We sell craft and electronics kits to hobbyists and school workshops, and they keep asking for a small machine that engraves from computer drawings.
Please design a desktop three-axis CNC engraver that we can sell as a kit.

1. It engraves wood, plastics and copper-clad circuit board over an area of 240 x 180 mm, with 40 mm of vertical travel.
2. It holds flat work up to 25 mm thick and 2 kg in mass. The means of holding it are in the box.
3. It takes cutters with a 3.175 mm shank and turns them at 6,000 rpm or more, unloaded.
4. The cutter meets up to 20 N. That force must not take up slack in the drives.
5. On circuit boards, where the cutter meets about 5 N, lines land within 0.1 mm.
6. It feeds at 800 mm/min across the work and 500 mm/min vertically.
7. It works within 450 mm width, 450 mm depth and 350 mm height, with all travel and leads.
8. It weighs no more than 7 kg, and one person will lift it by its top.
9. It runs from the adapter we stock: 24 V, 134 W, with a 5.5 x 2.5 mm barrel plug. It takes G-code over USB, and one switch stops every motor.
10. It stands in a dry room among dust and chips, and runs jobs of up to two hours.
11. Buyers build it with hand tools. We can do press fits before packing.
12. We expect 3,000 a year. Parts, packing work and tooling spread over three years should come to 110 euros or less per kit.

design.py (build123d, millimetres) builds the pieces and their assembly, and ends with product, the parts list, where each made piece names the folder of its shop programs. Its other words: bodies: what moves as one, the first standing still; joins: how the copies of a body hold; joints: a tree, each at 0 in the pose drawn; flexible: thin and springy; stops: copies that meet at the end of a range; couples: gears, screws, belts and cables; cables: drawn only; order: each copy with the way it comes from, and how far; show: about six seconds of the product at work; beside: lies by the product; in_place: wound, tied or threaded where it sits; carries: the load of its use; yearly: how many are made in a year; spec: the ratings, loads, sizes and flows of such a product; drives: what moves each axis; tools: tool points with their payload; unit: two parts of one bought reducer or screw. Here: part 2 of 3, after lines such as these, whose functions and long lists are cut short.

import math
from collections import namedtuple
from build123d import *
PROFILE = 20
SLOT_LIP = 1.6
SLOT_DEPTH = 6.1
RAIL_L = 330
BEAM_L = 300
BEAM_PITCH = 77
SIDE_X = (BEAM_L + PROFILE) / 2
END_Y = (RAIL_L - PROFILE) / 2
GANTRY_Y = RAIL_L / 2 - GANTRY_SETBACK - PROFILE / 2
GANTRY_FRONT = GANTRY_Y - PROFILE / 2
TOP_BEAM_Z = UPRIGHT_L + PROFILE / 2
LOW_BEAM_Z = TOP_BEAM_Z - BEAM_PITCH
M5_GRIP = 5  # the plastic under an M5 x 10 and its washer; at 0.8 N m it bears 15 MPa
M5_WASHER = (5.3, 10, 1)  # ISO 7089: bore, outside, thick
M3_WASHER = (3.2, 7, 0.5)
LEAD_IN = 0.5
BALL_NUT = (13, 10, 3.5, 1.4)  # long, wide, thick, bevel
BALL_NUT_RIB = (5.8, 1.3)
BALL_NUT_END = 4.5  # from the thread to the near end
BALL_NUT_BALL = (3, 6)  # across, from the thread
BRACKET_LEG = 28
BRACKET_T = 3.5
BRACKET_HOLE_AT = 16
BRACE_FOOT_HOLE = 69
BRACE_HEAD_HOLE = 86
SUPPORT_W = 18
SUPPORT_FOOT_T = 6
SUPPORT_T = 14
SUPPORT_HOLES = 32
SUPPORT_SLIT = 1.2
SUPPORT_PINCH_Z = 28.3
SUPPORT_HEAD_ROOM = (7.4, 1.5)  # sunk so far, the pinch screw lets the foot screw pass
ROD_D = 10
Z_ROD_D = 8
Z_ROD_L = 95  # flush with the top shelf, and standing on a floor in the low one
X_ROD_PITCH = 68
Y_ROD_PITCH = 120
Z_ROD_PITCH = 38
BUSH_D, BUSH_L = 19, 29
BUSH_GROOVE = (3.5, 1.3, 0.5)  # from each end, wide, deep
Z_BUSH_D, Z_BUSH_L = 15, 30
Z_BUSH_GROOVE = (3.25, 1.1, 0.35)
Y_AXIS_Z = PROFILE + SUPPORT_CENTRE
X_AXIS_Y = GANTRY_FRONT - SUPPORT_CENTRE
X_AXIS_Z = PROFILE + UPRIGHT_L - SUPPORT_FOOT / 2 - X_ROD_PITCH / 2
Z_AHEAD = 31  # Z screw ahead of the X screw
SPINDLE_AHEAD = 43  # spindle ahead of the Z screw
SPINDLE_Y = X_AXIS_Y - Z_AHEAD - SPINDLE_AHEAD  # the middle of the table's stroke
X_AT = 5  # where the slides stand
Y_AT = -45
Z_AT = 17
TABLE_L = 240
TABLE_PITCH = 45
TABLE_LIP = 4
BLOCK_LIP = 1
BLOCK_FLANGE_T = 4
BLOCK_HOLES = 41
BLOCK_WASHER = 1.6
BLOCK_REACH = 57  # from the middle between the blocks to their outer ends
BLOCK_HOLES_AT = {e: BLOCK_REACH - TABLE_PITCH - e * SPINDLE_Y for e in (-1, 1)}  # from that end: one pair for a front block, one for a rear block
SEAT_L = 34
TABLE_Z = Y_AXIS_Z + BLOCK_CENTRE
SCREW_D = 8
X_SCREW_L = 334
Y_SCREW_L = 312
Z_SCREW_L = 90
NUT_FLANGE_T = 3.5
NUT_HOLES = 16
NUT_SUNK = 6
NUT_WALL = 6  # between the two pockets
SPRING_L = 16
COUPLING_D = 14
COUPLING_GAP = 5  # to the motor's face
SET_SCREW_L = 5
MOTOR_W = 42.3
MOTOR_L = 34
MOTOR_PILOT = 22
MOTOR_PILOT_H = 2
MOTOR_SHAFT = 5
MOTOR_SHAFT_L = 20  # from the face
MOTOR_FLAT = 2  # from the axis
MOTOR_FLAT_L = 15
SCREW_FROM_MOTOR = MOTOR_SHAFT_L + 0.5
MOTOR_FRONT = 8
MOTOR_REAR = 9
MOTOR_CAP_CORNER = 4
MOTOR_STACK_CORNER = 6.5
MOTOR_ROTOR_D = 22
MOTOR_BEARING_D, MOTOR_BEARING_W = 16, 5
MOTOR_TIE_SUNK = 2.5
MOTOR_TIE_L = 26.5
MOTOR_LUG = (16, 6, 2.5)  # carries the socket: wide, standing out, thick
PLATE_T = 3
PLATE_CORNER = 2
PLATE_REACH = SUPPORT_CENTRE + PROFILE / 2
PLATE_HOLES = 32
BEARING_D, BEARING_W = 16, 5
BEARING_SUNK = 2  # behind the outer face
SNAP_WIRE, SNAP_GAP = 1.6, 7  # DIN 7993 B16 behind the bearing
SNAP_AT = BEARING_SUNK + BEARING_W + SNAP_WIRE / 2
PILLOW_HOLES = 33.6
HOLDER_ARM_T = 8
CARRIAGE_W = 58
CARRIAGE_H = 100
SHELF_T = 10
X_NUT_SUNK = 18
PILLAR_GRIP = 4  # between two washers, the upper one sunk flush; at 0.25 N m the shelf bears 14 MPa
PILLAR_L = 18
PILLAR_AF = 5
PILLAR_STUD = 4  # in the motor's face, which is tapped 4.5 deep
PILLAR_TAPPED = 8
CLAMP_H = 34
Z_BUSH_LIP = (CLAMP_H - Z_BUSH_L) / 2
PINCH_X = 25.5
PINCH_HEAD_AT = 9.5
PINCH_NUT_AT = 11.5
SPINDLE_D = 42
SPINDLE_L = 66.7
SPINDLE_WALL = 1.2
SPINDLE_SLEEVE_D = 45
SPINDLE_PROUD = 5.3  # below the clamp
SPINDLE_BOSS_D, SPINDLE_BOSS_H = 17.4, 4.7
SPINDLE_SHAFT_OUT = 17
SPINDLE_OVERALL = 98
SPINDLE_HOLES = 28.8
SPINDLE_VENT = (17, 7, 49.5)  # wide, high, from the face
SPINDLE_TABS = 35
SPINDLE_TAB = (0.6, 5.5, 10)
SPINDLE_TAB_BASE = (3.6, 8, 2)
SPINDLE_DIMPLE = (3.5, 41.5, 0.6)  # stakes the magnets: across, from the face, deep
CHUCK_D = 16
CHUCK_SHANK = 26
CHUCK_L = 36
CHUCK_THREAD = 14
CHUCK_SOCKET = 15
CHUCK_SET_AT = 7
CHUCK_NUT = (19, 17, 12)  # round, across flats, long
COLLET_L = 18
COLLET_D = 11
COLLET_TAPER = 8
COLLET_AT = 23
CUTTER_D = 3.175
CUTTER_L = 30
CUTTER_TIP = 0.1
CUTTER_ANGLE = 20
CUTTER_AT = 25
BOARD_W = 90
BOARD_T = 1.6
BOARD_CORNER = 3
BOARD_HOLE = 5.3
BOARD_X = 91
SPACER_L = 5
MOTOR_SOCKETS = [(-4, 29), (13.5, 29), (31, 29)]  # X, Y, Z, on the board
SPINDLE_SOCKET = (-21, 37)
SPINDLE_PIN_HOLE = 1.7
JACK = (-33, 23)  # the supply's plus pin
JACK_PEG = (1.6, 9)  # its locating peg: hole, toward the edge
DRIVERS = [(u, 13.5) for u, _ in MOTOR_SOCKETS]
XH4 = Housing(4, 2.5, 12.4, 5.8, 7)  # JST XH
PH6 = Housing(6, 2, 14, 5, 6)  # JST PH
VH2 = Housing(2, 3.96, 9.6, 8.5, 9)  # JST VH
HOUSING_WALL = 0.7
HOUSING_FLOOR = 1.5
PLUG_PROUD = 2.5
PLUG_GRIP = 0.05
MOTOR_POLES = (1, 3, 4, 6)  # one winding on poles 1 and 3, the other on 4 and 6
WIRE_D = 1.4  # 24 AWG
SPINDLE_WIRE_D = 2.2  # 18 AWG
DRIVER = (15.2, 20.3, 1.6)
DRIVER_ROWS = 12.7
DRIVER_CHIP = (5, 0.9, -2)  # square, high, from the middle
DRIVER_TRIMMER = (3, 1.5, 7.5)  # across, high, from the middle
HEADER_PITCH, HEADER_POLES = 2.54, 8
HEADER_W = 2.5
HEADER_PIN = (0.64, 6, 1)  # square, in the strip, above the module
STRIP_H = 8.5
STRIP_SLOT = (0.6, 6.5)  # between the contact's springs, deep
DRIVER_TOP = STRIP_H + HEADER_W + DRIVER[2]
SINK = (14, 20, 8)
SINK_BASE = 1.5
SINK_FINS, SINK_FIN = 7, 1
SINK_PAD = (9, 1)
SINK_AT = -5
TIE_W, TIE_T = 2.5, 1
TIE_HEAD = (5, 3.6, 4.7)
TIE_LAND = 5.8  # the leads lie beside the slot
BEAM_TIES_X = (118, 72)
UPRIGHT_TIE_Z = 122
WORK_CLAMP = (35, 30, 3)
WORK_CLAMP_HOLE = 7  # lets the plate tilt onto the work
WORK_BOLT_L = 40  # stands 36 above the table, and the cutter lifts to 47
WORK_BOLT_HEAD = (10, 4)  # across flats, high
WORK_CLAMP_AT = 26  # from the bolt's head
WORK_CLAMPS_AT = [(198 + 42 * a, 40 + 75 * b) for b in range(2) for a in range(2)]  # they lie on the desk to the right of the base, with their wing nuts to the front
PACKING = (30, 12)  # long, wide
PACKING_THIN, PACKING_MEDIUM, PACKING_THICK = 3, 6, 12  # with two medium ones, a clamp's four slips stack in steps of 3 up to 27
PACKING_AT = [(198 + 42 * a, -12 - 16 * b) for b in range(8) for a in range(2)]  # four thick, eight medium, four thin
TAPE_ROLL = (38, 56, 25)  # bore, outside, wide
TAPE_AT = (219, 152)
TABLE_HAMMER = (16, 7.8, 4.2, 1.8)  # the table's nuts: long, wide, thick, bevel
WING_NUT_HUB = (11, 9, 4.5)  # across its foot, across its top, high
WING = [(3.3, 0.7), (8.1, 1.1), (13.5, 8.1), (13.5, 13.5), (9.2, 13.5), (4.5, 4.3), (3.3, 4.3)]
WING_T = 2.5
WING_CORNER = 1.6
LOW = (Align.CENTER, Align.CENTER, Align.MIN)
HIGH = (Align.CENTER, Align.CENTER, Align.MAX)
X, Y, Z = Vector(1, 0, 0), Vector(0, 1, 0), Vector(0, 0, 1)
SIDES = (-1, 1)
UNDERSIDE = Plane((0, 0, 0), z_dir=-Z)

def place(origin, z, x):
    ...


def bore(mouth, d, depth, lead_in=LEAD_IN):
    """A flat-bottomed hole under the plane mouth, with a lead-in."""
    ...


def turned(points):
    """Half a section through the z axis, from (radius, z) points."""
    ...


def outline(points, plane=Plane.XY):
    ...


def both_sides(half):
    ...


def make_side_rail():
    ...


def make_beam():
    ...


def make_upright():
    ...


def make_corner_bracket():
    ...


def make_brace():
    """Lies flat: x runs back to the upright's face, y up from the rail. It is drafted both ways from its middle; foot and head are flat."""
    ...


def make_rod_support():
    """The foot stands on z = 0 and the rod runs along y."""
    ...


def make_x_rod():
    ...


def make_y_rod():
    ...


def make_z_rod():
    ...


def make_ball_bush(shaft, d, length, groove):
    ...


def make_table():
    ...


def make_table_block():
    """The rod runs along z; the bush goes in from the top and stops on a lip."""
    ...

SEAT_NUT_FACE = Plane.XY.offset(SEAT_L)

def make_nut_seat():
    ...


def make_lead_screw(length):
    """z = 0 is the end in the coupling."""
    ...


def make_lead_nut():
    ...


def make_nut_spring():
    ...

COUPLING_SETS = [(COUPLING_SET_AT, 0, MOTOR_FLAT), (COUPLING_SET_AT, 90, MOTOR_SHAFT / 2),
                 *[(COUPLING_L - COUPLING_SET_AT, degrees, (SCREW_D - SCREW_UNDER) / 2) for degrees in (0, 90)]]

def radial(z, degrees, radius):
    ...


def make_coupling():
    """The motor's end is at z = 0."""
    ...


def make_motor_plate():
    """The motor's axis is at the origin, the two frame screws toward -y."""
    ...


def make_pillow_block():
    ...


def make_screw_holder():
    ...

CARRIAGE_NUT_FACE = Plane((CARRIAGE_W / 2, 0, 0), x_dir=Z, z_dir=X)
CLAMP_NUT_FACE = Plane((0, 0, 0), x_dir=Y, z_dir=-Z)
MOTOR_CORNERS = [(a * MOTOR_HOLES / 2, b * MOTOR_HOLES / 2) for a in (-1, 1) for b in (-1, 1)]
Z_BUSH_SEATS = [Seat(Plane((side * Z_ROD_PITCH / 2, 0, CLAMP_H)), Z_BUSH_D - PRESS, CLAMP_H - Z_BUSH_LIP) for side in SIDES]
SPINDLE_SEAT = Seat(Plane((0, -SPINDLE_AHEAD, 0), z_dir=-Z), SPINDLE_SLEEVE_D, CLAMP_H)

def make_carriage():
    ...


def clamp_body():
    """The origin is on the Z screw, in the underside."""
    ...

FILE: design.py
def make_spindle_clamp():
    with BuildPart() as clamp:
        add(clamp_body())
        for seat in (SPINDLE_SEAT, *Z_BUSH_SEATS):
            bore(*seat)
    return clamp.part


def make_pillar():
    with BuildPart() as pillar:
        with BuildSketch():
            RegularPolygon(PILLAR_AF / 2, 6, major_radius=False)
        extrude(amount=PILLAR_L)
        Cylinder(1.5, PILLAR_STUD, align=HIGH)
        chamfer(pillar.edges().sort_by(Axis.Z)[0], 0.4)
        bore(Plane.XY.offset(PILLAR_L), 3, PILLAR_TAPPED, lead_in=0)
    return pillar.part


# ---------------------------------------------------------------- stepper: the face is z = 0, the shaft points to +z, the socket to +y

def motor_section(corner, z):
    with BuildSketch(Plane.XY.offset(z)) as section:
        Rectangle(MOTOR_W, MOTOR_W)
        chamfer(section.vertices(), corner)
        fillet(section.vertices(), 2)
    return section.sketch


def make_stepper_front_cap():
    with BuildPart() as cap:
        extrude(motor_section(MOTOR_CAP_CORNER, -MOTOR_FRONT), amount=MOTOR_FRONT)
        Cylinder(MOTOR_PILOT / 2, MOTOR_PILOT_H, align=LOW)
        inside = Plane((0, 0, -MOTOR_FRONT), z_dir=-Z)
        bore(inside, 35, MOTOR_FRONT - 4, lead_in=0)  # room for the windings
        bore(inside, MOTOR_BEARING_D, MOTOR_FRONT + 1, lead_in=0)
        Hole(5)
        with Locations(*MOTOR_CORNERS):
            Hole(1.5)
    return cap.part


def make_stepper_rear_cap():
    with BuildPart() as cap:
        extrude(motor_section(MOTOR_CAP_CORNER, -MOTOR_L), amount=MOTOR_REAR)
        with Locations((0, MOTOR_W / 2, -MOTOR_L)):
            Box(*MOTOR_LUG, align=(Align.CENTER, Align.MIN, Align.MIN))
        inside = Plane.XY.offset(MOTOR_REAR - MOTOR_L)
        bore(inside, 35, MOTOR_REAR - 5, lead_in=0)  # room for the windings
        bore(inside, MOTOR_BEARING_D, MOTOR_REAR - 2, lead_in=0)
        Hole(5)
        with Locations(Plane((0, 0, -MOTOR_L), z_dir=-Z)), Locations(*MOTOR_CORNERS):
            CounterBoreHole(1.6, 3, MOTOR_TIE_SUNK)
    return cap.part


def make_stepper_stator():
    stack = MOTOR_L - MOTOR_FRONT - MOTOR_REAR
    with BuildPart() as stator:
        extrude(motor_section(MOTOR_STACK_CORNER, -MOTOR_FRONT - stack), amount=stack)
        with BuildSketch() as slots:  # eight poles
            Circle(17.5)
            Circle(MOTOR_ROTOR_D / 2 + 1.5, mode=Mode.SUBTRACT)
            with PolarLocations(14, 8):
                Rectangle(10, 4, mode=Mode.SUBTRACT)
            Circle(MOTOR_ROTOR_D / 2 + 0.15)
        extrude(amount=-MOTOR_L, mode=Mode.SUBTRACT)
        with Locations(*MOTOR_CORNERS):
            Hole(1.6)
    return stator.part


def make_stepper_rotor():
    shaft, drum, z0, z1 = MOTOR_SHAFT / 2 - 0.005, MOTOR_ROTOR_D / 2, MOTOR_REAR - MOTOR_L + 0.5, -MOTOR_FRONT - 0.5
    middle = (z0 + z1) / 2
    with BuildPart() as rotor:
        revolve(turned([(0, 2 - MOTOR_L), (shaft, 2 - MOTOR_L), (shaft, z0), (drum, z0), (drum, middle - 1), (drum - 1.5, middle - 1), (drum - 1.5, middle + 1), (drum, middle + 1),
                        (drum, z1), (shaft, z1), (shaft, MOTOR_SHAFT_L - 0.4), (shaft - 0.4, MOTOR_SHAFT_L), (0, MOTOR_SHAFT_L)]), Axis.Z)
        with Locations((MOTOR_FLAT, 0, MOTOR_SHAFT_L - MOTOR_FLAT_L)):
            Box(MOTOR_SHAFT, MOTOR_SHAFT, MOTOR_FLAT_L, align=(Align.MIN, Align.CENTER, Align.MIN), mode=Mode.SUBTRACT)
    return rotor.part


def make_stepper_bearings():
    with BuildPart() as bearings:
        with Locations((0, 0, 1 - MOTOR_BEARING_W), (0, 0, 2 - MOTOR_L)):
            Cylinder(MOTOR_BEARING_D / 2, MOTOR_BEARING_W, align=LOW)
        Hole(MOTOR_SHAFT / 2 + 0.02)
    return bearings.part


def make_socket(size):
    """A keyed JST header: its mouth is toward +z."""
    with BuildPart() as socket:
        Box(size.w, size.t, size.h, align=LOW)
        with Locations((0, 0, HOUSING_FLOOR)):
            Box(size.w - 2 * HOUSING_WALL, size.t - 2 * HOUSING_WALL, size.h, align=LOW, mode=Mode.SUBTRACT)
            Box(size.pitch, size.t, size.h, align=(Align.CENTER, Align.MIN, Align.MIN), mode=Mode.SUBTRACT)
    return socket.part


def make_plug(size):
    with BuildPart() as plug:
        with Locations((0, 0, HOUSING_FLOOR)):
            Box(size.w - 2 * HOUSING_WALL, size.t - 2 * HOUSING_WALL + PLUG_GRIP, size.h - HOUSING_FLOOR, align=LOW)
            Box(size.pitch - 0.2, size.t / 2, size.h - HOUSING_FLOOR, align=(Align.CENTER, Align.MIN, Align.MIN))  # key
        with Locations((0, 0, size.h)):
            Box(size.w, size.t - 2 * HOUSING_WALL, PLUG_PROUD, align=LOW)
    return plug.part


# ---------------------------------------------------------------- spindle: the face is z = 0, the shaft points to +z

SHAFT_END = SPINDLE_BOSS_H + SPINDLE_SHAFT_OUT


def make_spindle_can():
    r, boss, wall = SPINDLE_D / 2, SPINDLE_BOSS_D / 2, SPINDLE_WALL
    vent_w, vent_h, vent_at = SPINDLE_VENT
    dimple, dimple_at, dimple_deep = SPINDLE_DIMPLE
    with BuildPart() as can:
        revolve(turned([(2.52, SPINDLE_BOSS_H), (boss - 0.6, SPINDLE_BOSS_H), (boss, SPINDLE_BOSS_H - 0.6), (boss, 0), (r - 1.2, 0), (r, -1.2), (r, -SPINDLE_L),
                        (r - wall, -SPINDLE_L), (r - wall, 0.8 - SPINDLE_L), (boss - 1, 0.8 - SPINDLE_L), (boss - 1, -SPINDLE_L - 3), (boss - 2.5, -SPINDLE_L - 4.5),
                        (2.52, -SPINDLE_L - 4.5), (2.52, 3 - SPINDLE_L), (r - wall, 3 - SPINDLE_L), (r - wall, -3), (2.52, -3)]), Axis.Z)
        sleeve = (-SPINDLE_PROUD - CLAMP_H, -SPINDLE_PROUD)
        revolve(turned([(r, sleeve[0]), (SPINDLE_SLEEVE_D / 2, sleeve[0]), (SPINDLE_SLEEVE_D / 2, sleeve[1]), (r, sleeve[1])]), Axis.Z)
        with BuildSketch(*[radial(-vent_at, 90 * k, r - 5) for k in range(4)]):
            RectangleRounded(vent_h, vent_w, 1.2)
        extrude(amount=6, mode=Mode.SUBTRACT)
        with Locations((0, 0, -SPINDLE_L)), PolarLocations(r, 4, 45):  # staking notches
            Box(2 * wall, 4, 3, mode=Mode.SUBTRACT)
        for degrees in (90, 270):
            bore(radial(-dimple_at, degrees, r), dimple, dimple_deep, lead_in=0)
        with BuildSketch():  # air slots in both ends
            with PolarLocations(14, 4, 45):
                SlotOverall(9, 3.5, rotation=90)
        extrude(amount=-SPINDLE_L, mode=Mode.SUBTRACT)
        with GridLocations(SPINDLE_HOLES, 0, 2, 1):
            Cylinder(2, 3, align=HIGH, mode=Mode.SUBTRACT)
    return can.part


def make_spindle_magnets():
    with BuildPart() as magnets:
        with BuildSketch(Plane.XY.offset(-SPINDLE_PROUD - 2)):
            Circle(SPINDLE_D / 2 - SPINDLE_WALL)
            Circle(14.5, mode=Mode.SUBTRACT)
            Rectangle(12, SPINDLE_D, mode=Mode.SUBTRACT)
        extrude(amount=4 - CLAMP_H)
    return magnets.part


def make_spindle_shaft():
    shaft = MOTOR_SHAFT / 2 - 0.005
    with BuildPart() as rotor:
        with Locations((0, 0, SHAFT_END)):
            Cylinder(shaft, SPINDLE_OVERALL, align=HIGH)
        chamfer(rotor.edges().filter_by(GeomType.CIRCLE), 0.4)
    return rotor.part


def make_spindle_armature():
    _, vent_h, vent_at = SPINDLE_VENT
    shaft, fan = MOTOR_SHAFT / 2 - 0.005, vent_h / 2 - vent_at
    with BuildPart() as armature:  # core, windings, fan and commutator
        revolve(turned([(shaft, -4), (11, -4), (11, -8), (14, -8), (14, -37), (11, -37), (11, fan + 1), (18, fan + 1), (18, fan), (5.5, fan), (5.5, -62), (shaft, -62)]), Axis.Z)
        with Locations((0, 0, fan)), PolarLocations(14.5, 10):
            Box(6.5, 1.2, vent_h - 1, align=HIGH)
    return armature.part


def make_terminal_insulator():
    with BuildPart() as base:
        with BuildSketch():
            RectangleRounded(*SPINDLE_TAB_BASE[:2], 1)
            Rectangle(*SPINDLE_TAB[:2], mode=Mode.SUBTRACT)
        extrude(amount=SPINDLE_TAB_BASE[2])
    return base.part


def make_spindle_terminal():
    with BuildPart() as tab:
        Box(*SPINDLE_TAB, align=LOW)
        chamfer(tab.edges().filter_by(Axis.X).group_by(Axis.Z)[-1], 1)
        bore(Plane((SPINDLE_TAB[0] / 2, 0, SPINDLE_TAB[2] - 3.5), z_dir=X), 1.8, SPINDLE_TAB[0], lead_in=0)
    return tab.part


# ---------------------------------------------------------------- chuck: the motor's end is z = 0

def collet_radius(z):
    return COLLET_D / 2 - (CHUCK_L - z) * math.tan(math.radians(COLLET_TAPER))


def make_chuck_body():
    with BuildPart() as body:
        revolve(turned([(MOTOR_SHAFT / 2, 0), (CHUCK_D / 2 - LEAD_IN, 0), (CHUCK_D / 2, LEAD_IN), (CHUCK_D / 2, CHUCK_SHANK), (CHUCK_THREAD / 2, CHUCK_SHANK), (CHUCK_THREAD / 2, CHUCK_L),
                        (collet_radius(CHUCK_L), CHUCK_L), (collet_radius(COLLET_AT - 1), COLLET_AT - 1), (2, COLLET_AT - 1), (2, CHUCK_SOCKET), (MOTOR_SHAFT / 2, CHUCK_SOCKET)]), Axis.Z)
        with Locations((0, 0, CHUCK_SOCKET + 1)), GridLocations(0, CHUCK_D + 1, 1, 2):  # spanner flats
            Box(CHUCK_D, 4, 7, align=LOW, mode=Mode.SUBTRACT)
        for degrees in (0, 180):
            bore(radial(CHUCK_SET_AT, degrees, CHUCK_D / 2), 4, CHUCK_D / 2, lead_in=0)
    return body.part


def make_collet():
    end = COLLET_AT + COLLET_L
    with BuildPart() as collet:
        revolve(turned([(CUTTER_D / 2, COLLET_AT), (collet_radius(COLLET_AT), COLLET_AT), (collet_radius(CHUCK_L), CHUCK_L), (4.7, CHUCK_L), (4.7, CHUCK_L + 2),
                        (COLLET_D / 2, CHUCK_L + 2), (3.8, end), (CUTTER_D / 2, end)]), Axis.Z)
        with Locations((0, 0, COLLET_AT + 3)), PolarLocations(COLLET_D / 2, 6):
            Box(COLLET_D, 0.3, COLLET_L, align=LOW, mode=Mode.SUBTRACT)
    return collet.part


def make_chuck_nut():
    d, flats, length = CHUCK_NUT
    end = COLLET_AT + COLLET_L
    with BuildPart() as nut:
        revolve(turned([(CHUCK_THREAD / 2, end - length), (d / 2, end - length), (d / 2, end - 1.2), (d / 2 - 1.2, end), (3.8, end), (COLLET_D / 2, CHUCK_L + 2), (CHUCK_THREAD / 2, CHUCK_L + 2)]), Axis.Z)
        with Locations((0, 0, end - length / 2)), PolarLocations(flats / 2 + 2, 6):
            Box(4, d, length, align=LOW, mode=Mode.SUBTRACT)
    return nut.part


def make_cutter():
    point = (CUTTER_D - CUTTER_TIP) / 2 / math.tan(math.radians(CUTTER_ANGLE / 2))
    with BuildPart() as cutter:
        revolve(turned([(0, 0), (CUTTER_D / 2, 0), (CUTTER_D / 2, CUTTER_L - point), (CUTTER_TIP / 2, CUTTER_L), (0, CUTTER_L)]), Axis.Z)
        with Locations((0.02, 0, CUTTER_L - point - 2)):  # ground to half, for the edge
            Box(CUTTER_D, 2 * CUTTER_D, CUTTER_L, align=(Align.MIN, Align.CENTER, Align.MIN), mode=Mode.SUBTRACT)
    return cutter.part


# ---------------------------------------------------------------- board and accessories

BOARD_HOLES = [(a * BEAM_PITCH / 2, b * BEAM_PITCH / 2) for b in (1, -1) for a in (-1, 1)]


def make_control_board():
    with BuildPart() as board:
        with BuildSketch():
            RectangleRounded(BOARD_W, BOARD_W, BOARD_CORNER)
            with Locations(*BOARD_HOLES):
                Circle(BOARD_HOLE / 2, mode=Mode.SUBTRACT)
            with Locations(SPINDLE_SOCKET), GridLocations(VH2.pitch, 0, VH2.poles, 1):
                Circle(SPINDLE_PIN_HOLE / 2, mode=Mode.SUBTRACT)
            with Locations((JACK[0] - JACK_PEG[1], JACK[1])):
                Circle(JACK_PEG[0] / 2, mode=Mode.SUBTRACT)
        extrude(amount=BOARD_T)
    return board.part


def make_driver_socket():
    slot, deep = STRIP_SLOT
    with BuildPart() as strip:  # its solder tails are left off
        Box(HEADER_W, HEADER_POLES * HEADER_PITCH, STRIP_H, align=LOW)
        with Locations((0, 0, STRIP_H)), GridLocations(0, HEADER_PITCH, 1, HEADER_POLES):
            Box(slot, slot, deep, align=HIGH, mode=Mode.SUBTRACT)
    return strip.part


def make_stepper_driver():
    """The control board's face is z = 0."""
    pin, below, proud = HEADER_PIN
    chip, chip_h, chip_at = DRIVER_CHIP
    trimmer, trimmer_h, trimmer_at = DRIVER_TRIMMER
    with BuildPart() as module:
        with Locations((0, 0, DRIVER_TOP)):
            Box(*DRIVER, align=HIGH)
        with Locations((0, 0, STRIP_H)), GridLocations(DRIVER_ROWS, 0, 2, 1):
            Box(HEADER_W, DRIVER[1], HEADER_W, align=LOW)
        with Locations((0, 0, STRIP_H - below)), GridLocations(DRIVER_ROWS, HEADER_PITCH, 2, HEADER_POLES):
            Box(pin, pin, below + DRIVER_TOP - STRIP_H + proud, align=LOW)
        with Locations((0, chip_at, DRIVER_TOP)):
            Box(chip, chip, chip_h, align=LOW)
        with Locations((0, trimmer_at, DRIVER_TOP)):
            Cylinder(trimmer / 2, trimmer_h, align=LOW)
    return module.part


def make_heat_sink():
    """The origin is on the chip, under the pad."""
    length, width, height = SINK
    pad, pad_t = SINK_PAD
    with BuildPart() as sink:
        Box(pad, pad, pad_t, align=LOW)
        with Locations((0, SINK_AT - DRIVER_CHIP[2], pad_t)):
            Box(length, width, SINK_BASE, align=LOW)
            with GridLocations(0, (width - SINK_FIN) / (SINK_FINS - 1), 1, SINK_FINS):
                Box(length, SINK_FIN, height, align=LOW)
    return sink.part


def make_work_clamp():
    with BuildPart() as plate:
        with BuildSketch():
            RectangleRounded(*WORK_CLAMP[:2], PLATE_CORNER)
            Circle(WORK_CLAMP_HOLE / 2, mode=Mode.SUBTRACT)
        extrude(amount=WORK_CLAMP[2])
    return plate.part


def make_packing(thick):
    with BuildPart() as slip:
        Box(*PACKING, thick, align=LOW)
    return slip.part


# ---------------------------------------------------------------- standard parts

def make_screw(d, length, head, height, pan=False):
    """Origin under the head, shank toward -z; a socket cap, or a pan head with a cross."""
    with BuildPart() as screw:
        Cylinder(head / 2, height, align=LOW)
        if pan:
            fillet(screw.edges().sort_by(Axis.Z)[-1], 0.55 * height)
            with Locations((0, 0, height)), PolarLocations(0, 2, 0, 180):
                Box(0.55 * head, 0.12 * head, 0.55 * height, align=HIGH, mode=Mode.SUBTRACT)
        else:
            chamfer(screw.edges().sort_by(Axis.Z)[-1], 0.08 * d)
            with BuildSketch(Plane.XY.offset(height)):
                RegularPolygon({3: 2.5, 4: 3, 5: 4, 6: 5}[d] / 2, 6, major_radius=False)
            extrude(amount=-0.55 * height, mode=Mode.SUBTRACT)
        Cylinder(d / 2, length, align=HIGH)
        chamfer(screw.edges().sort_by(Axis.Z)[0], 0.12 * d)
    return screw.part


def make_set_screw():
    with BuildPart() as screw:
        Cylinder(2, SET_SCREW_L, align=HIGH)
        chamfer(screw.edges().sort_by(Axis.Z)[0], 0.48)
        with BuildSketch():
            RegularPolygon(1, 6, major_radius=False)
        extrude(amount=-2, mode=Mode.SUBTRACT)
    return screw.part


def make_ring(inside, outside, height):
    with BuildPart() as ring:
        Cylinder(outside / 2, height, align=LOW)
        Hole(inside / 2)
    return ring.part


def make_bearing_outer_ring():
    with BuildPart() as ring:
        Cylinder(BEARING_D / 2, BEARING_W, align=LOW)
        Hole(5.35)
        for end in (Plane.XY.offset(BEARING_W), UNDERSIDE):  # shields
            bore(end, 13.5, 0.3, lead_in=0)
    return ring.part


def make_snap_ring():
    with BuildPart() as ring:
        Torus(BEARING_D / 2, SNAP_WIRE / 2, major_angle=360 - math.degrees(2 * math.asin(SNAP_GAP / BEARING_D)))
    return ring.part


def make_tie(points, head):
    """A strap drawn round the points, with its head on the outside at head."""
    with BuildPart() as tie:
        extrude(offset(outline(points), TIE_T, mode=Mode.PRIVATE), amount=TIE_W / 2, both=True)
        with Locations(head):
            Box(*TIE_HEAD, align=(Align.CENTER, Align.MIN, Align.CENTER))
        extrude(outline(points), amount=TIE_HEAD[2], both=True, mode=Mode.SUBTRACT)
    return tie.part


def make_profile_tie(leads):
    """The leads lie so high on the face toward +y."""
    face, half = PROFILE / 2, 2 * WIRE_D
    return make_tie([(-face, -face), (face, -face), (face, face), (TIE_LAND + half, face + leads), (TIE_LAND - half, face + leads), (-face, face)], (-TIE_LAND, face))


def make_motor_tie():
    """One of the spindle's wires lies on each side of the motor."""
    face, flat = MOTOR_W / 2, MOTOR_W / 2 - MOTOR_STACK_CORNER
    return make_tie(both_sides([(flat, -face), (face, -flat), (face + SPINDLE_WIRE_D, -1), (face + SPINDLE_WIRE_D, 1), (face, flat), (flat, face)]), (0, face))


def make_hexagon(flats, height, d, length=0):
    """A nut, or with a length a hexagon bolt."""
    with BuildPart() as part:
        with BuildSketch():
            RegularPolygon(flats / 2, 6, major_radius=False)
        extrude(amount=height)
        if length:
            Cylinder(d / 2, length, align=HIGH)
        else:
            Hole(d / 2)
    return part.part


def make_wing_nut():
    foot, top, high = WING_NUT_HUB
    with BuildPart() as nut:
        with BuildSketch(Plane.XZ) as wings:
            Polygon(*WING, align=None)
            fillet(wings.vertices().filter_by(lambda v: v.Y > high), WING_CORNER)
            mirror(about=Plane.YZ)
        extrude(amount=WING_T / 2, both=True)
        Cone(foot / 2, top / 2, high, align=LOW)
        Hole(3)
    return nut.part


def make_hammer_nut(d, length, width, thick, bevel, neck):
    """The shoulders bear on the slot's lips at z = 0; the slot runs along x."""
    with BuildPart() as nut:
        extrude(outline(both_sides([(length / 2 - bevel, -thick), (length / 2, bevel - thick), (length / 2, 0)]), Plane.YZ), amount=width / 2, both=True)
        for across, height, mode in ((length, -thick, Mode.INTERSECT), (width, neck, Mode.ADD)):
            with BuildSketch() as plan:
                Rectangle(width, across)
                fillet([v for v in plan.vertices() if v.X * v.Y > 0], 0.45 * width)
            extrude(amount=height, mode=mode)
        Hole(d / 2)
    return nut.part


def make_ball_nut():
    """Lies like a hammer nut; its sprung ball presses on the slot's floor."""
    length, width, thick, bevel = BALL_NUT
    rib, rib_h = BALL_NUT_RIB
    ball, ball_at = BALL_NUT_BALL
    with BuildPart() as nut:
        half = [(width / 2 - bevel, -thick), (width / 2, bevel - thick), (width / 2, 0), (rib / 2, 0), (rib / 2, rib_h)]
        extrude(outline(both_sides(half), Plane.YZ.offset(-BALL_NUT_END)), amount=length, dir=X)
        with Locations((ball_at, 0, SLOT_LIP - SLOT_DEPTH + ball / 2)):
            Sphere(ball / 2)
        Hole(2.5)
    return nut.part


# ---------------------------------------------------------------- where everything stands

FLIP = Rot(180, 0, 0)
RAILS = {-1: "Side rail-1", 1: "Side rail-2"}
UPRIGHTS = {-1: "Upright-1", 1: "Upright-2"}
CROSS = {-1: "Beam-1", 1: "Beam-2"}
TOP_BEAM, LOW_BEAM = "Beam-3", "Beam-4"
BEAM_PLACES = [place((-BEAM_L / 2, y, z), X, Y) for y, z in ((-END_Y, PROFILE / 2), (END_Y, PROFILE / 2), (GANTRY_Y, TOP_BEAM_Z), (GANTRY_Y, LOW_BEAM_Z))]

# A bracket's corner, then for each leg its direction and the profile that it lies on
CORNERS = [
    *[(Vector(s * BEAM_L / 2, e * (END_Y - PROFILE / 2), PROFILE / 2), -X * s, CROSS[e], -Y * e, RAILS[s]) for e in SIDES for s in SIDES],
    *[(Vector(s * BEAM_L / 2, GANTRY_Y, z + way * PROFILE / 2), -X * s, beam, Z * way, UPRIGHTS[s]) for beam, z, way in ((TOP_BEAM, TOP_BEAM_Z, -1), (LOW_BEAM, LOW_BEAM_Z, 1)) for s in SIDES],
    *[(Vector(s * SIDE_X, GANTRY_Y + e * PROFILE / 2, PROFILE), Z, UPRIGHTS[s], Y * e, RAILS[s]) for s in SIDES for e in SIDES]]

# Supports: the pinch screws of the rear pair face outward, the others face the lead screw
Y_SUPPORTS = [place((s * Y_ROD_PITCH / 2, e * END_Y, PROFILE), Z, X * s * e) for s in SIDES for e in SIDES]
X_SUPPORTS = [place((s * SIDE_X, GANTRY_FRONT, X_AXIS_Z + h * X_ROD_PITCH / 2), -Y, -Z * h) for h in SIDES for s in SIDES]
SUPPORTS = Y_SUPPORTS + X_SUPPORTS
SUPPORT_PROFILES = [*[CROSS[e] for s in SIDES for e in SIDES], *[UPRIGHTS[s] for h in SIDES for s in SIDES]]

TABLE = Pos(0, Y_AT, TABLE_Z)

BLOCKS = [place((s * Y_ROD_PITCH / 2, Y_AT + e * (TABLE_PITCH + BLOCK_HOLES_AT[e]), Y_AXIS_Z), -Y * e, X * e) for s in SIDES for e in SIDES]
SEAT = place((0, Y_AT + SEAT_L / 2, Y_AXIS_Z), -Y, X)
TABLE_SPOTS = [place((x + s * BLOCK_HOLES / 2, Y_AT + y, TABLE_Z), -Z, X)
               for x, y in [*[(r * Y_ROD_PITCH / 2, e * TABLE_PITCH) for r in SIDES for e in SIDES], (0, 0)] for s in SIDES]

CARRIAGE = Pos(X_AT, X_AXIS_Y, X_AXIS_Z)
Z_AXIS = CARRIAGE * Pos(0, -Z_AHEAD, 0)
CLAMP = Z_AXIS * Pos(Z=SHELF_T - CARRIAGE_H / 2 + Z_AT)
SPINDLE = CLAMP * Pos(0, -SPINDLE_AHEAD, -SPINDLE_PROUD) * FLIP
CHUCK = SPINDLE * Pos(Z=SHAFT_END - CHUCK_SOCKET)
PILLARS = [Z_AXIS * Pos(x, y, CARRIAGE_H / 2 + PILLAR_L) * FLIP for x, y in MOTOR_CORNERS]

# The drives, in the order X, Y, Z
MOTORS = [place((SIDE_X + PROFILE / 2 + PLATE_T, X_AXIS_Y, X_AXIS_Z), -X, Z), place((0, RAIL_L / 2 + PLATE_T, Y_AXIS_Z), -Y, X),
          Z_AXIS * place((0, 0, CARRIAGE_H / 2 + PILLAR_L), -Z, -X)]
PLATES = [MOTORS[0] * Rot(Z=180), MOTORS[1]]
ROTORS = [motor * Rot(Z=turn) for motor, turn in zip(MOTORS, (135, 135, 135))]
COUPLINGS = [rotor * Pos(Z=COUPLING_GAP) for rotor in ROTORS]
SCREWS = [rotor * Pos(Z=SCREW_FROM_MOTOR) for rotor in ROTORS]
NUT_FLOORS = [CARRIAGE * CARRIAGE_NUT_FACE.offset(-X_NUT_SUNK).location, SEAT * SEAT_NUT_FACE.offset(-NUT_SUNK).location, CLAMP * CLAMP_NUT_FACE.offset(-NUT_SUNK).location]
NUT_PLACES = [Pos(Z=NUT_FLANGE_T) * FLIP, Pos(Z=-NUT_WALL - SPRING_L - NUT_FLANGE_T)]  # fixed, sprung
HOLDER = place((-SIDE_X - PROFILE / 2 - HOLDER_ARM_T, X_AXIS_Y, X_AXIS_Z), X, Y)
PILLOW = place((0, -END_Y - SUPPORT_T / 2, Y_AXIS_Z), Y, -X)
BEARINGS = [end * Pos(Z=BEARING_SUNK) for end in (HOLDER, PILLOW)]
MOTOR_PORTS = [motor * place((0, MOTOR_W / 2, MOTOR_LUG[2] + PH6.t / 2 - MOTOR_L), Y, -X) for motor in MOTORS]

BOARD = place((BOARD_X, GANTRY_Y + PROFILE / 2 + SPACER_L, (TOP_BEAM_Z + LOW_BEAM_Z) / 2), Y, X)
BOARD_PORTS = [BOARD * Pos(u, v, BOARD_T) for u, v in MOTOR_SOCKETS]
DRIVER_PLACES = [BOARD * Pos(u, v, BOARD_T) for u, v in DRIVERS]
SPINDLE_PORT = BOARD * Pos(*SPINDLE_SOCKET, BOARD_T)
TERMINALS = [SPINDLE * Pos(s * SPINDLE_TABS / 2, 0, 0.8 - SPINDLE_L) * FLIP for s in SIDES]
BEAM_TIES = [place((x, GANTRY_Y, TOP_BEAM_Z), X, Y) for x in BEAM_TIES_X]
UPRIGHT_TIE = Pos(SIDE_X, GANTRY_Y, UPRIGHT_TIE_Z)
MOTOR_TIE = MOTORS[2] * Pos(Z=-MOTOR_L / 2)

# A work clamp lies on its bolt's head and on its plate's edge, and the bolt at the bottom of the plate's hole
WORK_CLAMP_PLAY = (WORK_CLAMP_HOLE - 6) / 2
WORK_CLAMP_TILT = math.atan2((WORK_CLAMP[1] - WORK_BOLT_HEAD[0]) / 2 - WORK_CLAMP_PLAY, WORK_CLAMP_AT + WORK_BOLT_HEAD[1])
WORK_CLAMPS = [Pos(x, y) * Rot(Z=180) * Rot(X=math.degrees(WORK_CLAMP_TILT) - 90) * Pos(0, -WORK_BOLT_HEAD[0] / 2, WORK_BOLT_HEAD[1]) for x, y in WORK_CLAMPS_AT]

# Every M5 screw stands at a spot on a profile's face, z out of it and x along the slot, where a slot nut lies
Spot = namedtuple("Spot", "profile at")
BRACKET_SPOTS = [Spot(profile, place(corner + leg * BRACKET_HOLE_AT, out, leg)) for corner, a, on_a, b, on_b in CORNERS for leg, profile, out in ((a, on_a, b), (b, on_b, a))]
SUPPORT_SPOTS = [Spot(profile, support * Pos(X=s * SUPPORT_HOLES / 2)) for support, profile in zip(SUPPORTS, SUPPORT_PROFILES) for s in SIDES]
BRACE_SPOTS = [spot for s in SIDES for spot in (Spot(RAILS[s], place((s * SIDE_X, GANTRY_FRONT - BRACE_FOOT_HOLE, PROFILE), Z, Y)),
                                                Spot(UPRIGHTS[s], place((s * SIDE_X, GANTRY_FRONT, PROFILE + BRACE_HEAD_HOLE), -Y, Z)))]
HOLDER_SPOT = Spot(UPRIGHTS[-1], place((-SIDE_X - PROFILE / 2, GANTRY_Y, X_AXIS_Z), -X, Z))
PILLOW_SPOTS = [Spot(CROSS[-1], Pos(s * PILLOW_HOLES / 2, -END_Y, PROFILE)) for s in SIDES]
PLATE_SPOTS = [Spot(profile, plate * Pos(s * PLATE_HOLES / 2, -PLATE_REACH, PLATE_T) * FLIP) for plate, profile in zip(PLATES, (UPRIGHTS[1], CROSS[1])) for s in SIDES]
BOARD_SPOTS = [Spot(TOP_BEAM if v < 0 else LOW_BEAM, BOARD * Pos(u, v, -SPACER_L)) for u, v in BOARD_HOLES]
PLASTIC_SPOTS = [*BRACE_SPOTS, HOLDER_SPOT, *PILLOW_SPOTS]
BRACE_FEET, BRACE_HEADS = BRACE_SPOTS[::2], BRACE_SPOTS[1::2]  # the heads have sprung nuts, which stay put in a standing upright
SPOTS = [*BRACKET_SPOTS, *SUPPORT_SPOTS, *BRACE_FEET, HOLDER_SPOT, *PILLOW_SPOTS, *PLATE_SPOTS, *BOARD_SPOTS]


def copies(piece, places):
    return [at * piece for at in places]


def above(spots, height):
    return [spot.at * Pos(Z=height) for spot in spots]


if __name__ == "__main__":
    assembly = Compound(children=[
        *copies(make_side_rail(), [place((s * SIDE_X, -RAIL_L / 2, PROFILE / 2), Y, X) for s in SIDES]),  # Side rail
        *copies(make_beam(), BEAM_PLACES),  # Beam
        *copies(make_upright(), [Pos(s * SIDE_X, GANTRY_Y, PROFILE) for s in SIDES]),  # Upright
        *copies(make_corner_bracket(), [place(corner, a + b, a - b) for corner, a, _, b, _ in CORNERS]),  # Corner bracket
        *copies(make_brace(), [place((s * SIDE_X - PROFILE / 2, GANTRY_FRONT, PROFILE), X, Y) for s in SIDES]),  # Brace
        *copies(make_rod_support(), SUPPORTS),  # Rod support
        *copies(make_screw(4, 16, 7, 4), [at * place((SUPPORT_W / 2 - SUPPORT_HEAD_ROOM[1], 0, SUPPORT_PINCH_Z), X, Y) for at in SUPPORTS]),  # Support pinch screw
        *copies(make_y_rod(), [place((s * Y_ROD_PITCH / 2, -END_Y - SUPPORT_T / 2 - LEAD_IN, Y_AXIS_Z), Y, X) for s in SIDES]),  # Y rod
        *copies(make_x_rod(), [place((SIDE_X + SUPPORT_T / 2, X_AXIS_Y, X_AXIS_Z + h * X_ROD_PITCH / 2), -X, Y) for h in SIDES]),  # X rod
        *copies(make_hammer_nut(5, 10, 5.8, 3.1, 1, 1.3), above(SPOTS, -SLOT_LIP)),  # Slot nut
        *copies(make_ball_nut(), above(BRACE_HEADS, -SLOT_LIP)),  # Brace nut
        *copies(make_ring(*M5_WASHER), above(BRACKET_SPOTS, BRACKET_T)),  # Bracket washer
        *copies(make_ring(*M5_WASHER), above(PLASTIC_SPOTS, M5_GRIP) + above(PLATE_SPOTS, PLATE_T)),  # Frame washer
        *copies(make_screw(5, 10, 8.5, 5), above(BRACKET_SPOTS, BRACKET_T + M5_WASHER[2]) + above(SUPPORT_SPOTS, SUPPORT_FOOT_T) + above([*BRACE_SPOTS, HOLDER_SPOT], M5_GRIP + M5_WASHER[2])),  # Frame screw
        TABLE * place((-TABLE_L / 2, 0, 0), X, Y) * make_table(),  # Table-1
        *copies(make_table_block(), BLOCKS),  # Table block
        SEAT * make_nut_seat(),  # Nut seat-1
        *copies(make_hammer_nut(6, *TABLE_HAMMER, 1.6), [at * Pos(Z=-TABLE_LIP) for at in TABLE_SPOTS]),  # Table nut
        *copies(make_ring(6.4, 12, BLOCK_WASHER), [at * Pos(Z=BLOCK_FLANGE_T) for at in TABLE_SPOTS]),  # Table washer
        *copies(make_screw(6, 14, 10, 6), [at * Pos(Z=BLOCK_FLANGE_T + BLOCK_WASHER) for at in TABLE_SPOTS]),  # Table screw
        *copies(make_ball_bush(ROD_D, BUSH_D, BUSH_L, BUSH_GROOVE), [*[at * Pos(Z=BLOCK_LIP) for at in BLOCKS], *[CARRIAGE * place(Z * h * X_ROD_PITCH / 2, X * s, Y) for s in SIDES for h in SIDES]]),  # Ball bush
        CARRIAGE * make_carriage(),  # Carriage-1
        *copies(make_z_rod(), [Z_AXIS * Pos(s * Z_ROD_PITCH / 2, 0, CARRIAGE_H / 2 - Z_ROD_L) for s in SIDES]),  # Z rod
        *copies(make_pillar(), PILLARS),  # Pillar
        *copies(make_ring(*M3_WASHER), [at * Pos(Z=PILLAR_L + z) for z in (0, PILLAR_GRIP) for at in PILLARS]),  # Pillar washer
        *copies(make_screw(3, 10, 5.5, 3), [at * Pos(Z=PILLAR_L + PILLAR_GRIP + M3_WASHER[2]) for at in PILLARS]),  # Pillar screw
        CLAMP * make_spindle_clamp(),  # Spindle clamp-1
        *copies(make_ball_bush(Z_ROD_D, Z_BUSH_D, Z_BUSH_L, Z_BUSH_GROOVE), [CLAMP * Pos(s * Z_ROD_PITCH / 2, 0, Z_BUSH_LIP) for s in SIDES]),  # Z ball bush
        CLAMP * place((PINCH_X, -SPINDLE_AHEAD - PINCH_HEAD_AT, CLAMP_H / 2), -Y, X) * make_screw(4, 25, 8, 3.1, pan=True),  # Clamp screw-1
        CLAMP * place((PINCH_X, PINCH_NUT_AT - SPINDLE_AHEAD, CLAMP_H / 2), Y, Z) * make_hexagon(7, 3.2, 4),  # Clamp nut-1
        *copies(make_motor_plate(), PLATES),  # Motor plate
        *copies(make_screw(5, 8, 8.5, 5), above(PLATE_SPOTS, PLATE_T + M5_WASHER[2])),  # Plate screw
        *copies(make_screw(3, 6, 5.6, 2.4, pan=True), [motor * Pos(x, y, PLATE_T) for motor in MOTORS[:2] for x, y in MOTOR_CORNERS]),  # Motor screw
        *copies(make_stepper_front_cap(), MOTORS),  # Stepper front cap
        *copies(make_stepper_stator(), MOTORS),  # Stepper stator
        *copies(make_stepper_rear_cap(), MOTORS),  # Stepper rear cap
        *copies(make_stepper_bearings(), MOTORS),  # Stepper bearings
        *copies(make_stepper_rotor(), ROTORS),  # Stepper rotor
        *copies(make_socket(PH6), MOTOR_PORTS),  # Stepper socket
        *copies(make_screw(3, MOTOR_TIE_L, 5.6, 2.4, pan=True), [motor * Pos(x, y, MOTOR_TIE_SUNK - MOTOR_L) * FLIP for motor in MOTORS for x, y in MOTOR_CORNERS]),  # Stepper tie screw
        *copies(make_coupling(), COUPLINGS),  # Coupling
        *copies(make_set_screw(), [*[at * radial(z, degrees, tip + SET_SCREW_L).location for at in COUPLINGS for z, degrees, tip in COUPLING_SETS], *[CHUCK * radial(CHUCK_SET_AT, degrees, MOTOR_SHAFT / 2 + SET_SCREW_L).location for degrees in (0, 180)]]),  # Set screw
        SCREWS[0] * make_lead_screw(X_SCREW_L),  # X lead screw-1
        SCREWS[1] * make_lead_screw(Y_SCREW_L),  # Y lead screw-1
        SCREWS[2] * make_lead_screw(Z_SCREW_L),  # Z lead screw-1
        *copies(make_lead_nut(), [floor * at for floor in NUT_FLOORS for at in NUT_PLACES]),  # Lead nut
        *copies(make_nut_spring(), [floor * Pos(Z=-NUT_WALL - SPRING_L) for floor in NUT_FLOORS]),  # Nut spring
        *copies(make_screw(2.9, 9.5, 5.5, 2.4, pan=True), [floor * Pos(s * NUT_HOLES / 2, 0, NUT_FLANGE_T) for floor in NUT_FLOORS for s in SIDES]),  # Nut screw
        HOLDER * make_screw_holder(),  # Screw holder-1
        PILLOW * make_pillow_block(),  # Pillow block-1
        *copies(make_screw(5, 10, 9.5, 3.7, pan=True), above(PILLOW_SPOTS, M5_GRIP + M5_WASHER[2])),  # Pillow screw
        *copies(make_bearing_outer_ring(), BEARINGS),  # Bearing outer ring
        *copies(make_ring(SCREW_D, 10.6, BEARING_W), BEARINGS),  # Bearing inner ring
        *copies(make_snap_ring(), [end * Pos(Z=SNAP_AT) for end in (HOLDER, PILLOW)]),  # Snap ring
        SPINDLE * make_spindle_can(),  # Spindle can-1
        SPINDLE * make_spindle_magnets(),  # Spindle magnets-1
        *copies(make_spindle_terminal(), TERMINALS),  # Spindle terminal
        *copies(make_terminal_insulator(), TERMINALS),  # Terminal insulator
        SPINDLE * make_spindle_shaft(),  # Spindle shaft-1
        SPINDLE * make_spindle_armature(),  # Spindle armature-1
        CHUCK * make_chuck_body(),  # Chuck body-1
        CHUCK * make_collet(),  # Collet-1
        CHUCK * make_chuck_nut(),  # Chuck nut-1
        CHUCK * Pos(Z=CUTTER_AT) * make_cutter(),  # Cutter-1
        BOARD * make_control_board(),  # Control board-1
        *copies(make_ring(5.3, 10, SPACER_L), above(BOARD_SPOTS, 0)),  # Board spacer
        *copies(make_screw(5, 12, 8.5, 5), above(BOARD_SPOTS, SPACER_L + BOARD_T)),  # Board screw
        *copies(make_socket(XH4), BOARD_PORTS),  # Motor socket
        SPINDLE_PORT * make_socket(VH2),  # Spindle socket-1
        *copies(make_driver_socket(), [at * Pos(X=s * DRIVER_ROWS / 2) for at in DRIVER_PLACES for s in SIDES]),  # Driver socket
        *copies(make_stepper_driver(), DRIVER_PLACES),  # Stepper driver
        *copies(make_heat_sink(), [at * Pos(0, DRIVER_CHIP[2], DRIVER_TOP + DRIVER_CHIP[1]) for at in DRIVER_PLACES]),  # Heat sink
        *copies(make_plug(XH4), BOARD_PORTS),  # Board plug
        *copies(make_plug(PH6), MOTOR_PORTS),  # Motor plug
        SPINDLE_PORT * make_plug(VH2),  # Spindle plug-1
        *copies(make_profile_tie(WIRE_D + SPINDLE_WIRE_D), BEAM_TIES),  # Beam tie
        UPRIGHT_TIE * make_profile_tie(WIRE_D),  # Upright tie-1
        MOTOR_TIE * make_motor_tie(),  # Motor tie-1
        *copies(make_work_clamp(), [at * Pos(0, -WORK_CLAMP_PLAY, WORK_CLAMP_AT) for at in WORK_CLAMPS]),  # Work clamp
        *copies(make_hexagon(*WORK_BOLT_HEAD, 6, WORK_BOLT_L), [at * FLIP for at in WORK_CLAMPS]),  # Work clamp bolt
        *copies(make_wing_nut(), [at * Pos(Z=WORK_CLAMP_AT + WORK_CLAMP[2]) for at in WORK_CLAMPS]),  # Wing nut
        *copies(make_packing(PACKING_THICK), [Pos(x, y) for x, y in PACKING_AT[:4]]),  # Thick packing
        *copies(make_packing(PACKING_MEDIUM), [Pos(x, y) for x, y in PACKING_AT[4:12]]),  # Medium packing
        *copies(make_packing(PACKING_THIN), [Pos(x, y) for x, y in PACKING_AT[12:]]),  # Thin packing
        Pos(*TAPE_AT, 0) * make_ring(*TAPE_ROLL),  # Tape roll-1
    ])


# ---------------------------------------------------------------- the product

def named(piece, *numbers):
    return [f"{piece}-{n}" for n in numbers]


def series(piece, first, last):
    return named(piece, *range(first, last + 1))


def point(at, x=0, y=0, z=0):
    return list((at * Pos(x, y, z)).position)


def heading(at, sign=1):
    return [round(sign * v, 6) for v in at.z_axis.direction]


def put(what, way=None, travel=20):
    step = {"put": [what] if isinstance(what, str) else what}
    return step if way is None else {**step, "from": [round(v, 6) for v in way], "travel": travel}


def put_by(what, *moves):
    return {**put(what), "path": [[round(v, 6) for v in move] for move in moves]}


def group(name, *steps):
    return {"group": name, "steps": list(steps)}


def stepper(k):
    """The parts of motor k that stand still."""
    return [*[f"Stepper {part}-{k}" for part in ("front cap", "stator", "rear cap", "bearings", "socket")], *series("Stepper tie screw", 4 * k - 3, 4 * k)]


LEAD_SCREWS = ["X lead screw-1", "Y lead screw-1", "Z lead screw-1"]
SPINDLE_CASE = ["Spindle can-1", "Spindle magnets-1", *named("Spindle terminal", 1, 2), *named("Terminal insulator", 1, 2)]
WORK_CLAMP_SET = ["Work clamp bolt", "Work clamp", "Wing nut"]
WORK_PACKING = [*series("Thick packing", 1, 4), *series("Medium packing", 1, 8), *series("Thin packing", 1, 4), "Tape roll-1"]


def turning(k):
    """All that turns with motor k."""
    end = [f"Bearing inner ring-{k}"] if k < 3 else []
    return [f"Stepper rotor-{k}", f"Coupling-{k}", *series("Set screw", 4 * k - 3, 4 * k), LEAD_SCREWS[k - 1], *end]


def nut_set(k):
    return [*named("Lead nut", 2 * k - 1, 2 * k), f"Nut spring-{k}", *named("Nut screw", 2 * k - 1, 2 * k)]


def load_nuts(profile, way, length):
    return put([f"{nut}-{n}" for nut, spots in (("Slot nut", SPOTS), ("Brace nut", BRACE_HEADS)) for n, spot in enumerate(spots, 1) if spot.profile == profile], way, length)


def bolt_leg(n):
    """Washer and screw come in from the frame's open side."""
    way, side = BRACKET_SPOTS[n - 1].at.z_axis.direction, Z if n <= 8 else Y if n <= 16 else X * (-1 if n <= 20 else 1)
    return [put_by(f"{part}-{n}", way * BRACKET_LEG, side * 40) for part in ("Bracket washer", "Frame screw")]


def bolt_supports(*numbers):
    return [put(named("Frame screw", 23 + 2 * n, 24 + 2 * n), heading(SUPPORTS[n - 1]), 40) for n in numbers]


def first_legs(*brackets):
    return [step for n in brackets for step in (put(f"Corner bracket-{n}", CORNERS[n - 1][3], 10), *bolt_leg(2 * n - 1))]


def second_legs(*brackets):
    return [step for n in brackets for step in bolt_leg(2 * n)]


def fit_nuts(k):
    out, back = heading(NUT_FLOORS[k - 1]), heading(NUT_FLOORS[k - 1], -1)
    return [put(f"Lead nut-{2 * k - 1}", out, 35), put(named("Nut screw", 2 * k - 1, 2 * k), out, 35), put(f"Nut spring-{k}", back, 40), put(f"Lead nut-{2 * k}", back, 40)]


def drive_group(k, name):
    out = heading(MOTORS[k - 1])
    sets = [put(f"Set screw-{4 * k - 3 + n}", heading(COUPLINGS[k - 1] * radial(z, degrees, 0).location), 8) for n, (z, degrees, _) in enumerate(COUPLING_SETS)]
    mount = [put(f"Motor plate-{k}", out), put(series("Motor screw", 4 * k - 3, 4 * k), out)] if k < 3 else [put(series("Pillar", 1, 4), out)]
    return group(name, put([*stepper(k), f"Stepper rotor-{k}"]), *mount, put(f"Coupling-{k}", out), *sets[:2], put(LEAD_SCREWS[k - 1], out), *sets[2:])


def bearing_group(k, name, holder):
    inner = heading(BEARINGS[k - 1])
    return group(name, put(holder), put([f"Bearing outer ring-{k}", f"Bearing inner ring-{k}"], inner, 25), put(f"Snap ring-{k}", inner, 25))


def support_group(n):
    return group(f"support {n}", put(f"Rod support-{n}"), put(f"Support pinch screw-{n}", SUPPORTS[n - 1].x_axis.direction, 18))


def fit_supports(*numbers):
    return [put(f"@support {n}", (Y if n < 5 else X) * (-1) ** n, 30) for n in numbers]


def work_clamp_group(n):
    bolt, *others = [f"{piece}-{n}" for piece in WORK_CLAMP_SET]
    return group(f"work clamp {n}", put(bolt), *[put(name, heading(WORK_CLAMPS[n - 1]), WORK_BOLT_L) for name in others])


def made(folder, material, finish, **more):
    return {"folder": folder, "material": material, "finish": finish, **more}


def unit(name, material, finish, grams, *threads):
    return {"bought": name, "material": material, "finish": finish, "grams": grams, **({"threads": list(threads)} if threads else {})}


def cable_tie(length, finish):
    return {**unit(f"cable tie 2.5 x {length}, nylon, 80 N", "pa66", finish, 0.5), "flexible": True}


def tapped(d, pitch, start, end, male=False):
    return {"male": male, "d": d, "pitch": pitch, "from": list(start), "to": list(end)}


def wire(d, colour, way):
    """Each point of its way is (body, place, heading)."""
    return {"d": d, "finish": f"{colour} plastic", "through": [[body, list(Vector(at)), list(Vector(toward).normalized())] for body, at, toward in way]}


def motor_lead(k, *way):
    """Four wires side by side; each point of their way is (body, place, heading, step from one wire to the next)."""
    start, end = BOARD_PORTS[k - 1], MOTOR_PORTS[k - 1]
    way = [("frame", point(start, z=XH4.h + PLUG_PROUD), Y, X * XH4.pitch), *way]
    return [wire(WIRE_D, colour, [*[(body, Vector(at) + step * (n - 1.5), toward) for body, at, toward, step in way],
                                  ("carriage" if k == 3 else "frame", point(end, x=(pole - 3.5) * PH6.pitch * (1 if k == 1 else -1), z=PH6.h + PLUG_PROUD), heading(end, -1))])
            for n, (colour, pole) in enumerate(zip(("red", "blue", "green", "black"), MOTOR_POLES))]


def under_tie(tie, across=0, up=WIRE_D / 2):
    return point(tie, TIE_LAND + across, PROFILE / 2 + up)


def spindle_lead(side, colour):
    """Soldered to its tab, it arches over for the Z travel, passes the motor's tie and loops behind the gantry for the X travel."""
    return wire(SPINDLE_WIRE_D, colour, [
        ("clamp", point(TERMINALS[side > 0], z=SPINDLE_TAB[2]), Z), ("carriage", (X_AT + side * 21, 25, 297), Y),
        ("carriage", point(MOTOR_TIE, x=-side * (MOTOR_W + SPINDLE_WIRE_D) / 2), -Z), ("carriage", (X_AT + side * 25, 70, 250), Y), ("carriage", (X_AT + side * 6, 130, 272), (-0.2, 1, 0.4)),
        ("frame", (-16, 190 + side * 1.5, 272), (0.3, 0.2, -1)), ("frame", (22, 160 + side * 1.5, 250), (1, -1, -0.1)),
        *[("frame", under_tie(tie, side * SPINDLE_WIRE_D / 2, WIRE_D + SPINDLE_WIRE_D / 2), X) for tie in BEAM_TIES[::-1]],
        ("frame", (137 - side * 1.5, 134, 246), Y), ("frame", (120, 158 - side * 1.5, 234), (-1, 0.1, -0.8)), ("frame", (74 - side * 2, 164, 176), (-0.3, 0, -1)),
        ("frame", point(SPINDLE_PORT, x=-side * VH2.pitch / 2, z=VH2.h + PLUG_PROUD), -Y)])


MOULDED = "ABS", "#6f7479 plastic"
EXTRUDED = "aluminium 6063-T6", "aluminium"
SHAFT = "hardened shaft steel", "ground steel"
STEPPER = "NEMA 17 stepper motor 42 x 34, D shaft 5 x 20, 1.3 A, 0.25 N m"
SPINDLE_MOTOR = "775 brushed DC motor 24 V 60 W, 7000 rpm"
SCREW_SET = "lead screw T8, pitch 2, lead 4, with two anti-backlash nuts"
ER11 = "ER11 collet chuck, bore 5, with 3.175 collet"
X_TRAVEL = SIDE_X - SUPPORT_T / 2 - CARRIAGE_W / 2  # from the middle to the supports
Y_TRAVEL = END_Y - SUPPORT_T / 2 - BLOCK_REACH  # to each side of the spindle
Z_TRAVEL = CARRIAGE_H - 2 * SHELF_T - CLAMP_H
RANGES = {"x": [-X_TRAVEL - X_AT, X_TRAVEL - X_AT], "y": [SPINDLE_Y - Y_TRAVEL - Y_AT, SPINDLE_Y + Y_TRAVEL - Y_AT], "z": [-Z_AT, Z_TRAVEL - Z_AT]}

product = {
    "name": "Desktop three-axis engraver",
    "yearly": 3000,
    "pieces": {
        "Side rail": made("side_rail", *EXTRUDED),
        "Beam": made("beam", *EXTRUDED),
        "Upright": made("upright", *EXTRUDED),
        "Table": made("table", *EXTRUDED),
        "X rod": made("x_rod", *SHAFT),
        "Y rod": made("y_rod", *SHAFT),
        "Z rod": made("z_rod", *SHAFT),
        "Brace": made("brace", *MOULDED),
        "Table block": made("table_block", *MOULDED),
        "Nut seat": made("nut_seat", *MOULDED),
        "Carriage": made("carriage", *MOULDED),
        "Spindle clamp": made("spindle_clamp", *MOULDED),
        "Pillow block": made("pillow_block", *MOULDED),
        "Screw holder": made("screw_holder", *MOULDED),
        "Motor plate": made("motor_plate", "mild steel S235", "zinc steel"),
        "Work clamp": made("work_clamp", "mild steel S235", "zinc steel"),
        "Nut spring": made("nut_spring", "spring steel", "steel"),
        "Control board": made("control_board", "FR4", "#0d5c34 plastic"),
        "Corner bracket": unit("corner bracket 2028 for profile 20, slot 6, die-cast", "die-cast aluminium", "cast aluminium", 13.5),
        "Rod support": unit("shaft support SK10, centre height 20", "aluminium", "aluminium", 23, tapped(4, 0.7, (-SUPPORT_SLIT / 2, 0, SUPPORT_PINCH_Z), (-SUPPORT_W / 2, 0, SUPPORT_PINCH_Z))),
        "Coupling": unit("rigid shaft coupling 5 to 8, 14 x 25, tapped M4", "aluminium", "#1546c8 anodised aluminium", 7.5,
                         *[tapped(4, 0.7, radial(z, degrees, COUPLING_D / 2).origin, radial(z, degrees, tip).origin) for z, degrees, tip in COUPLING_SETS]),
        "Pillar": unit("male-female hexagon standoff M3 x 18 + 4, 5 across flats, brass", "brass", "brass", 3,
                       tapped(3, 0.5, (0, 0, 0), (0, 0, -PILLAR_STUD), male=True), tapped(3, 0.5, (0, 0, PILLAR_L), (0, 0, PILLAR_L - PILLAR_TAPPED))),
        "X lead screw": unit(SCREW_SET, "stainless steel 304", "stainless steel", 99),
        "Y lead screw": unit(SCREW_SET, "stainless steel 304", "stainless steel", 93),
        "Z lead screw": unit(SCREW_SET, "stainless steel 304", "stainless steel", 27),
        "Lead nut": unit(SCREW_SET, "brass", "brass", 9),
        "Ball bush": unit("linear ball bush 10 x 19 x 29, standard, 372 N", "bearing steel", "dark steel", 30),
        "Z ball bush": unit("linear ball bush 8 x 15 x 30, medium, 320 N", "bearing steel", "dark steel", 19),
        "Bearing outer ring": {"bought": "BEARING 688"},
        "Bearing inner ring": {"bought": "BEARING 688"},
        "Stepper front cap": unit(STEPPER, "die-cast aluminium", "black paint", 24, *[tapped(3, 0.5, (x, y, 0), (x, y, -MOTOR_FRONT)) for x, y in MOTOR_CORNERS]),
        "Stepper rear cap": unit(STEPPER, "die-cast aluminium", "black paint", 27),
        "Stepper stator": unit(STEPPER, "laminated steel", "black paint", 108),
        "Stepper bearings": unit(STEPPER, "bearing steel", "steel", 10),
        "Stepper rotor": unit(STEPPER, "steel", "ground steel", 45),
        "Stepper socket": unit(STEPPER, "PA6", "white plastic", 0.5),
        "Stepper tie screw": unit(STEPPER, "steel", "zinc steel", 1.5),
        "Spindle can": unit(SPINDLE_MOTOR, "steel", "zinc steel", 135),
        "Spindle magnets": unit(SPINDLE_MOTOR, "ferrite", "dark grey plastic", 65),
        "Spindle terminal": unit(SPINDLE_MOTOR, "brass", "brass", 0.3),
        "Terminal insulator": unit(SPINDLE_MOTOR, "PA6", "white plastic", 0.1),
        "Spindle shaft": unit(SPINDLE_MOTOR, "steel", "ground steel", 15),
        "Spindle armature": unit(SPINDLE_MOTOR, "laminated steel", "#3a362c plastic", 135),
        "Chuck body": unit(ER11, "hardened steel", "ground steel", 36, *[tapped(4, 0.7, (s * CHUCK_D / 2, 0, CHUCK_SET_AT), (s * MOTOR_SHAFT / 2, 0, CHUCK_SET_AT)) for s in SIDES],
                           tapped(CHUCK_THREAD, 0.75, (0, 0, CHUCK_SHANK), (0, 0, CHUCK_L), male=True)),
        "Collet": unit(ER11, "spring steel", "ground steel", 7),
        "Chuck nut": unit(ER11, "hardened steel", "blackened steel", 12, tapped(CHUCK_THREAD, 0.75, (0, 0, COLLET_AT + COLLET_L - CHUCK_NUT[2]), (0, 0, CHUCK_L + 2))),
        "Cutter": {"bought": "V engraving cutter 3.175 x 30, 20 degrees, tip 0.1", "material": "carbide", "finish": "steel"},
        "Motor socket": unit("JST XH header, 4 poles, 3 A", "PA6", "white plastic", 0.5),
        "Spindle socket": unit("JST VH header, 2 poles, 10 A", "PA6", "white plastic", 0.8),
        "Driver socket": unit("pin header, female 1x8, 2.54 mm pitch, 8.5 mm high", "PBT", "black plastic", 0.6),
        "Stepper driver": unit("A4988 stepper driver module, 35 V, 2 A with a heat sink", "FR4", "#b3201c plastic", 2),
        "Heat sink": unit("finned heat sink 14 x 20 x 8, with adhesive thermal pad", "aluminium", "#26282b anodised aluminium", 3),
        "Board plug": unit("JST XH plug, 4 poles, 3 A", "PA6", "white plastic", 0.5),
        "Motor plug": unit("JST PH plug, 6 poles, 2 A", "PA6", "white plastic", 0.4),
        "Spindle plug": unit("JST VH plug, 2 poles, 10 A", "PA6", "white plastic", 0.9),
        "Slot nut": unit("hammer nut for profile 20, slot 6, M5, steel", "mild steel", "zinc steel", 1, tapped(5, 0.8, (0, 0, 1.3), (0, 0, -3.1))),
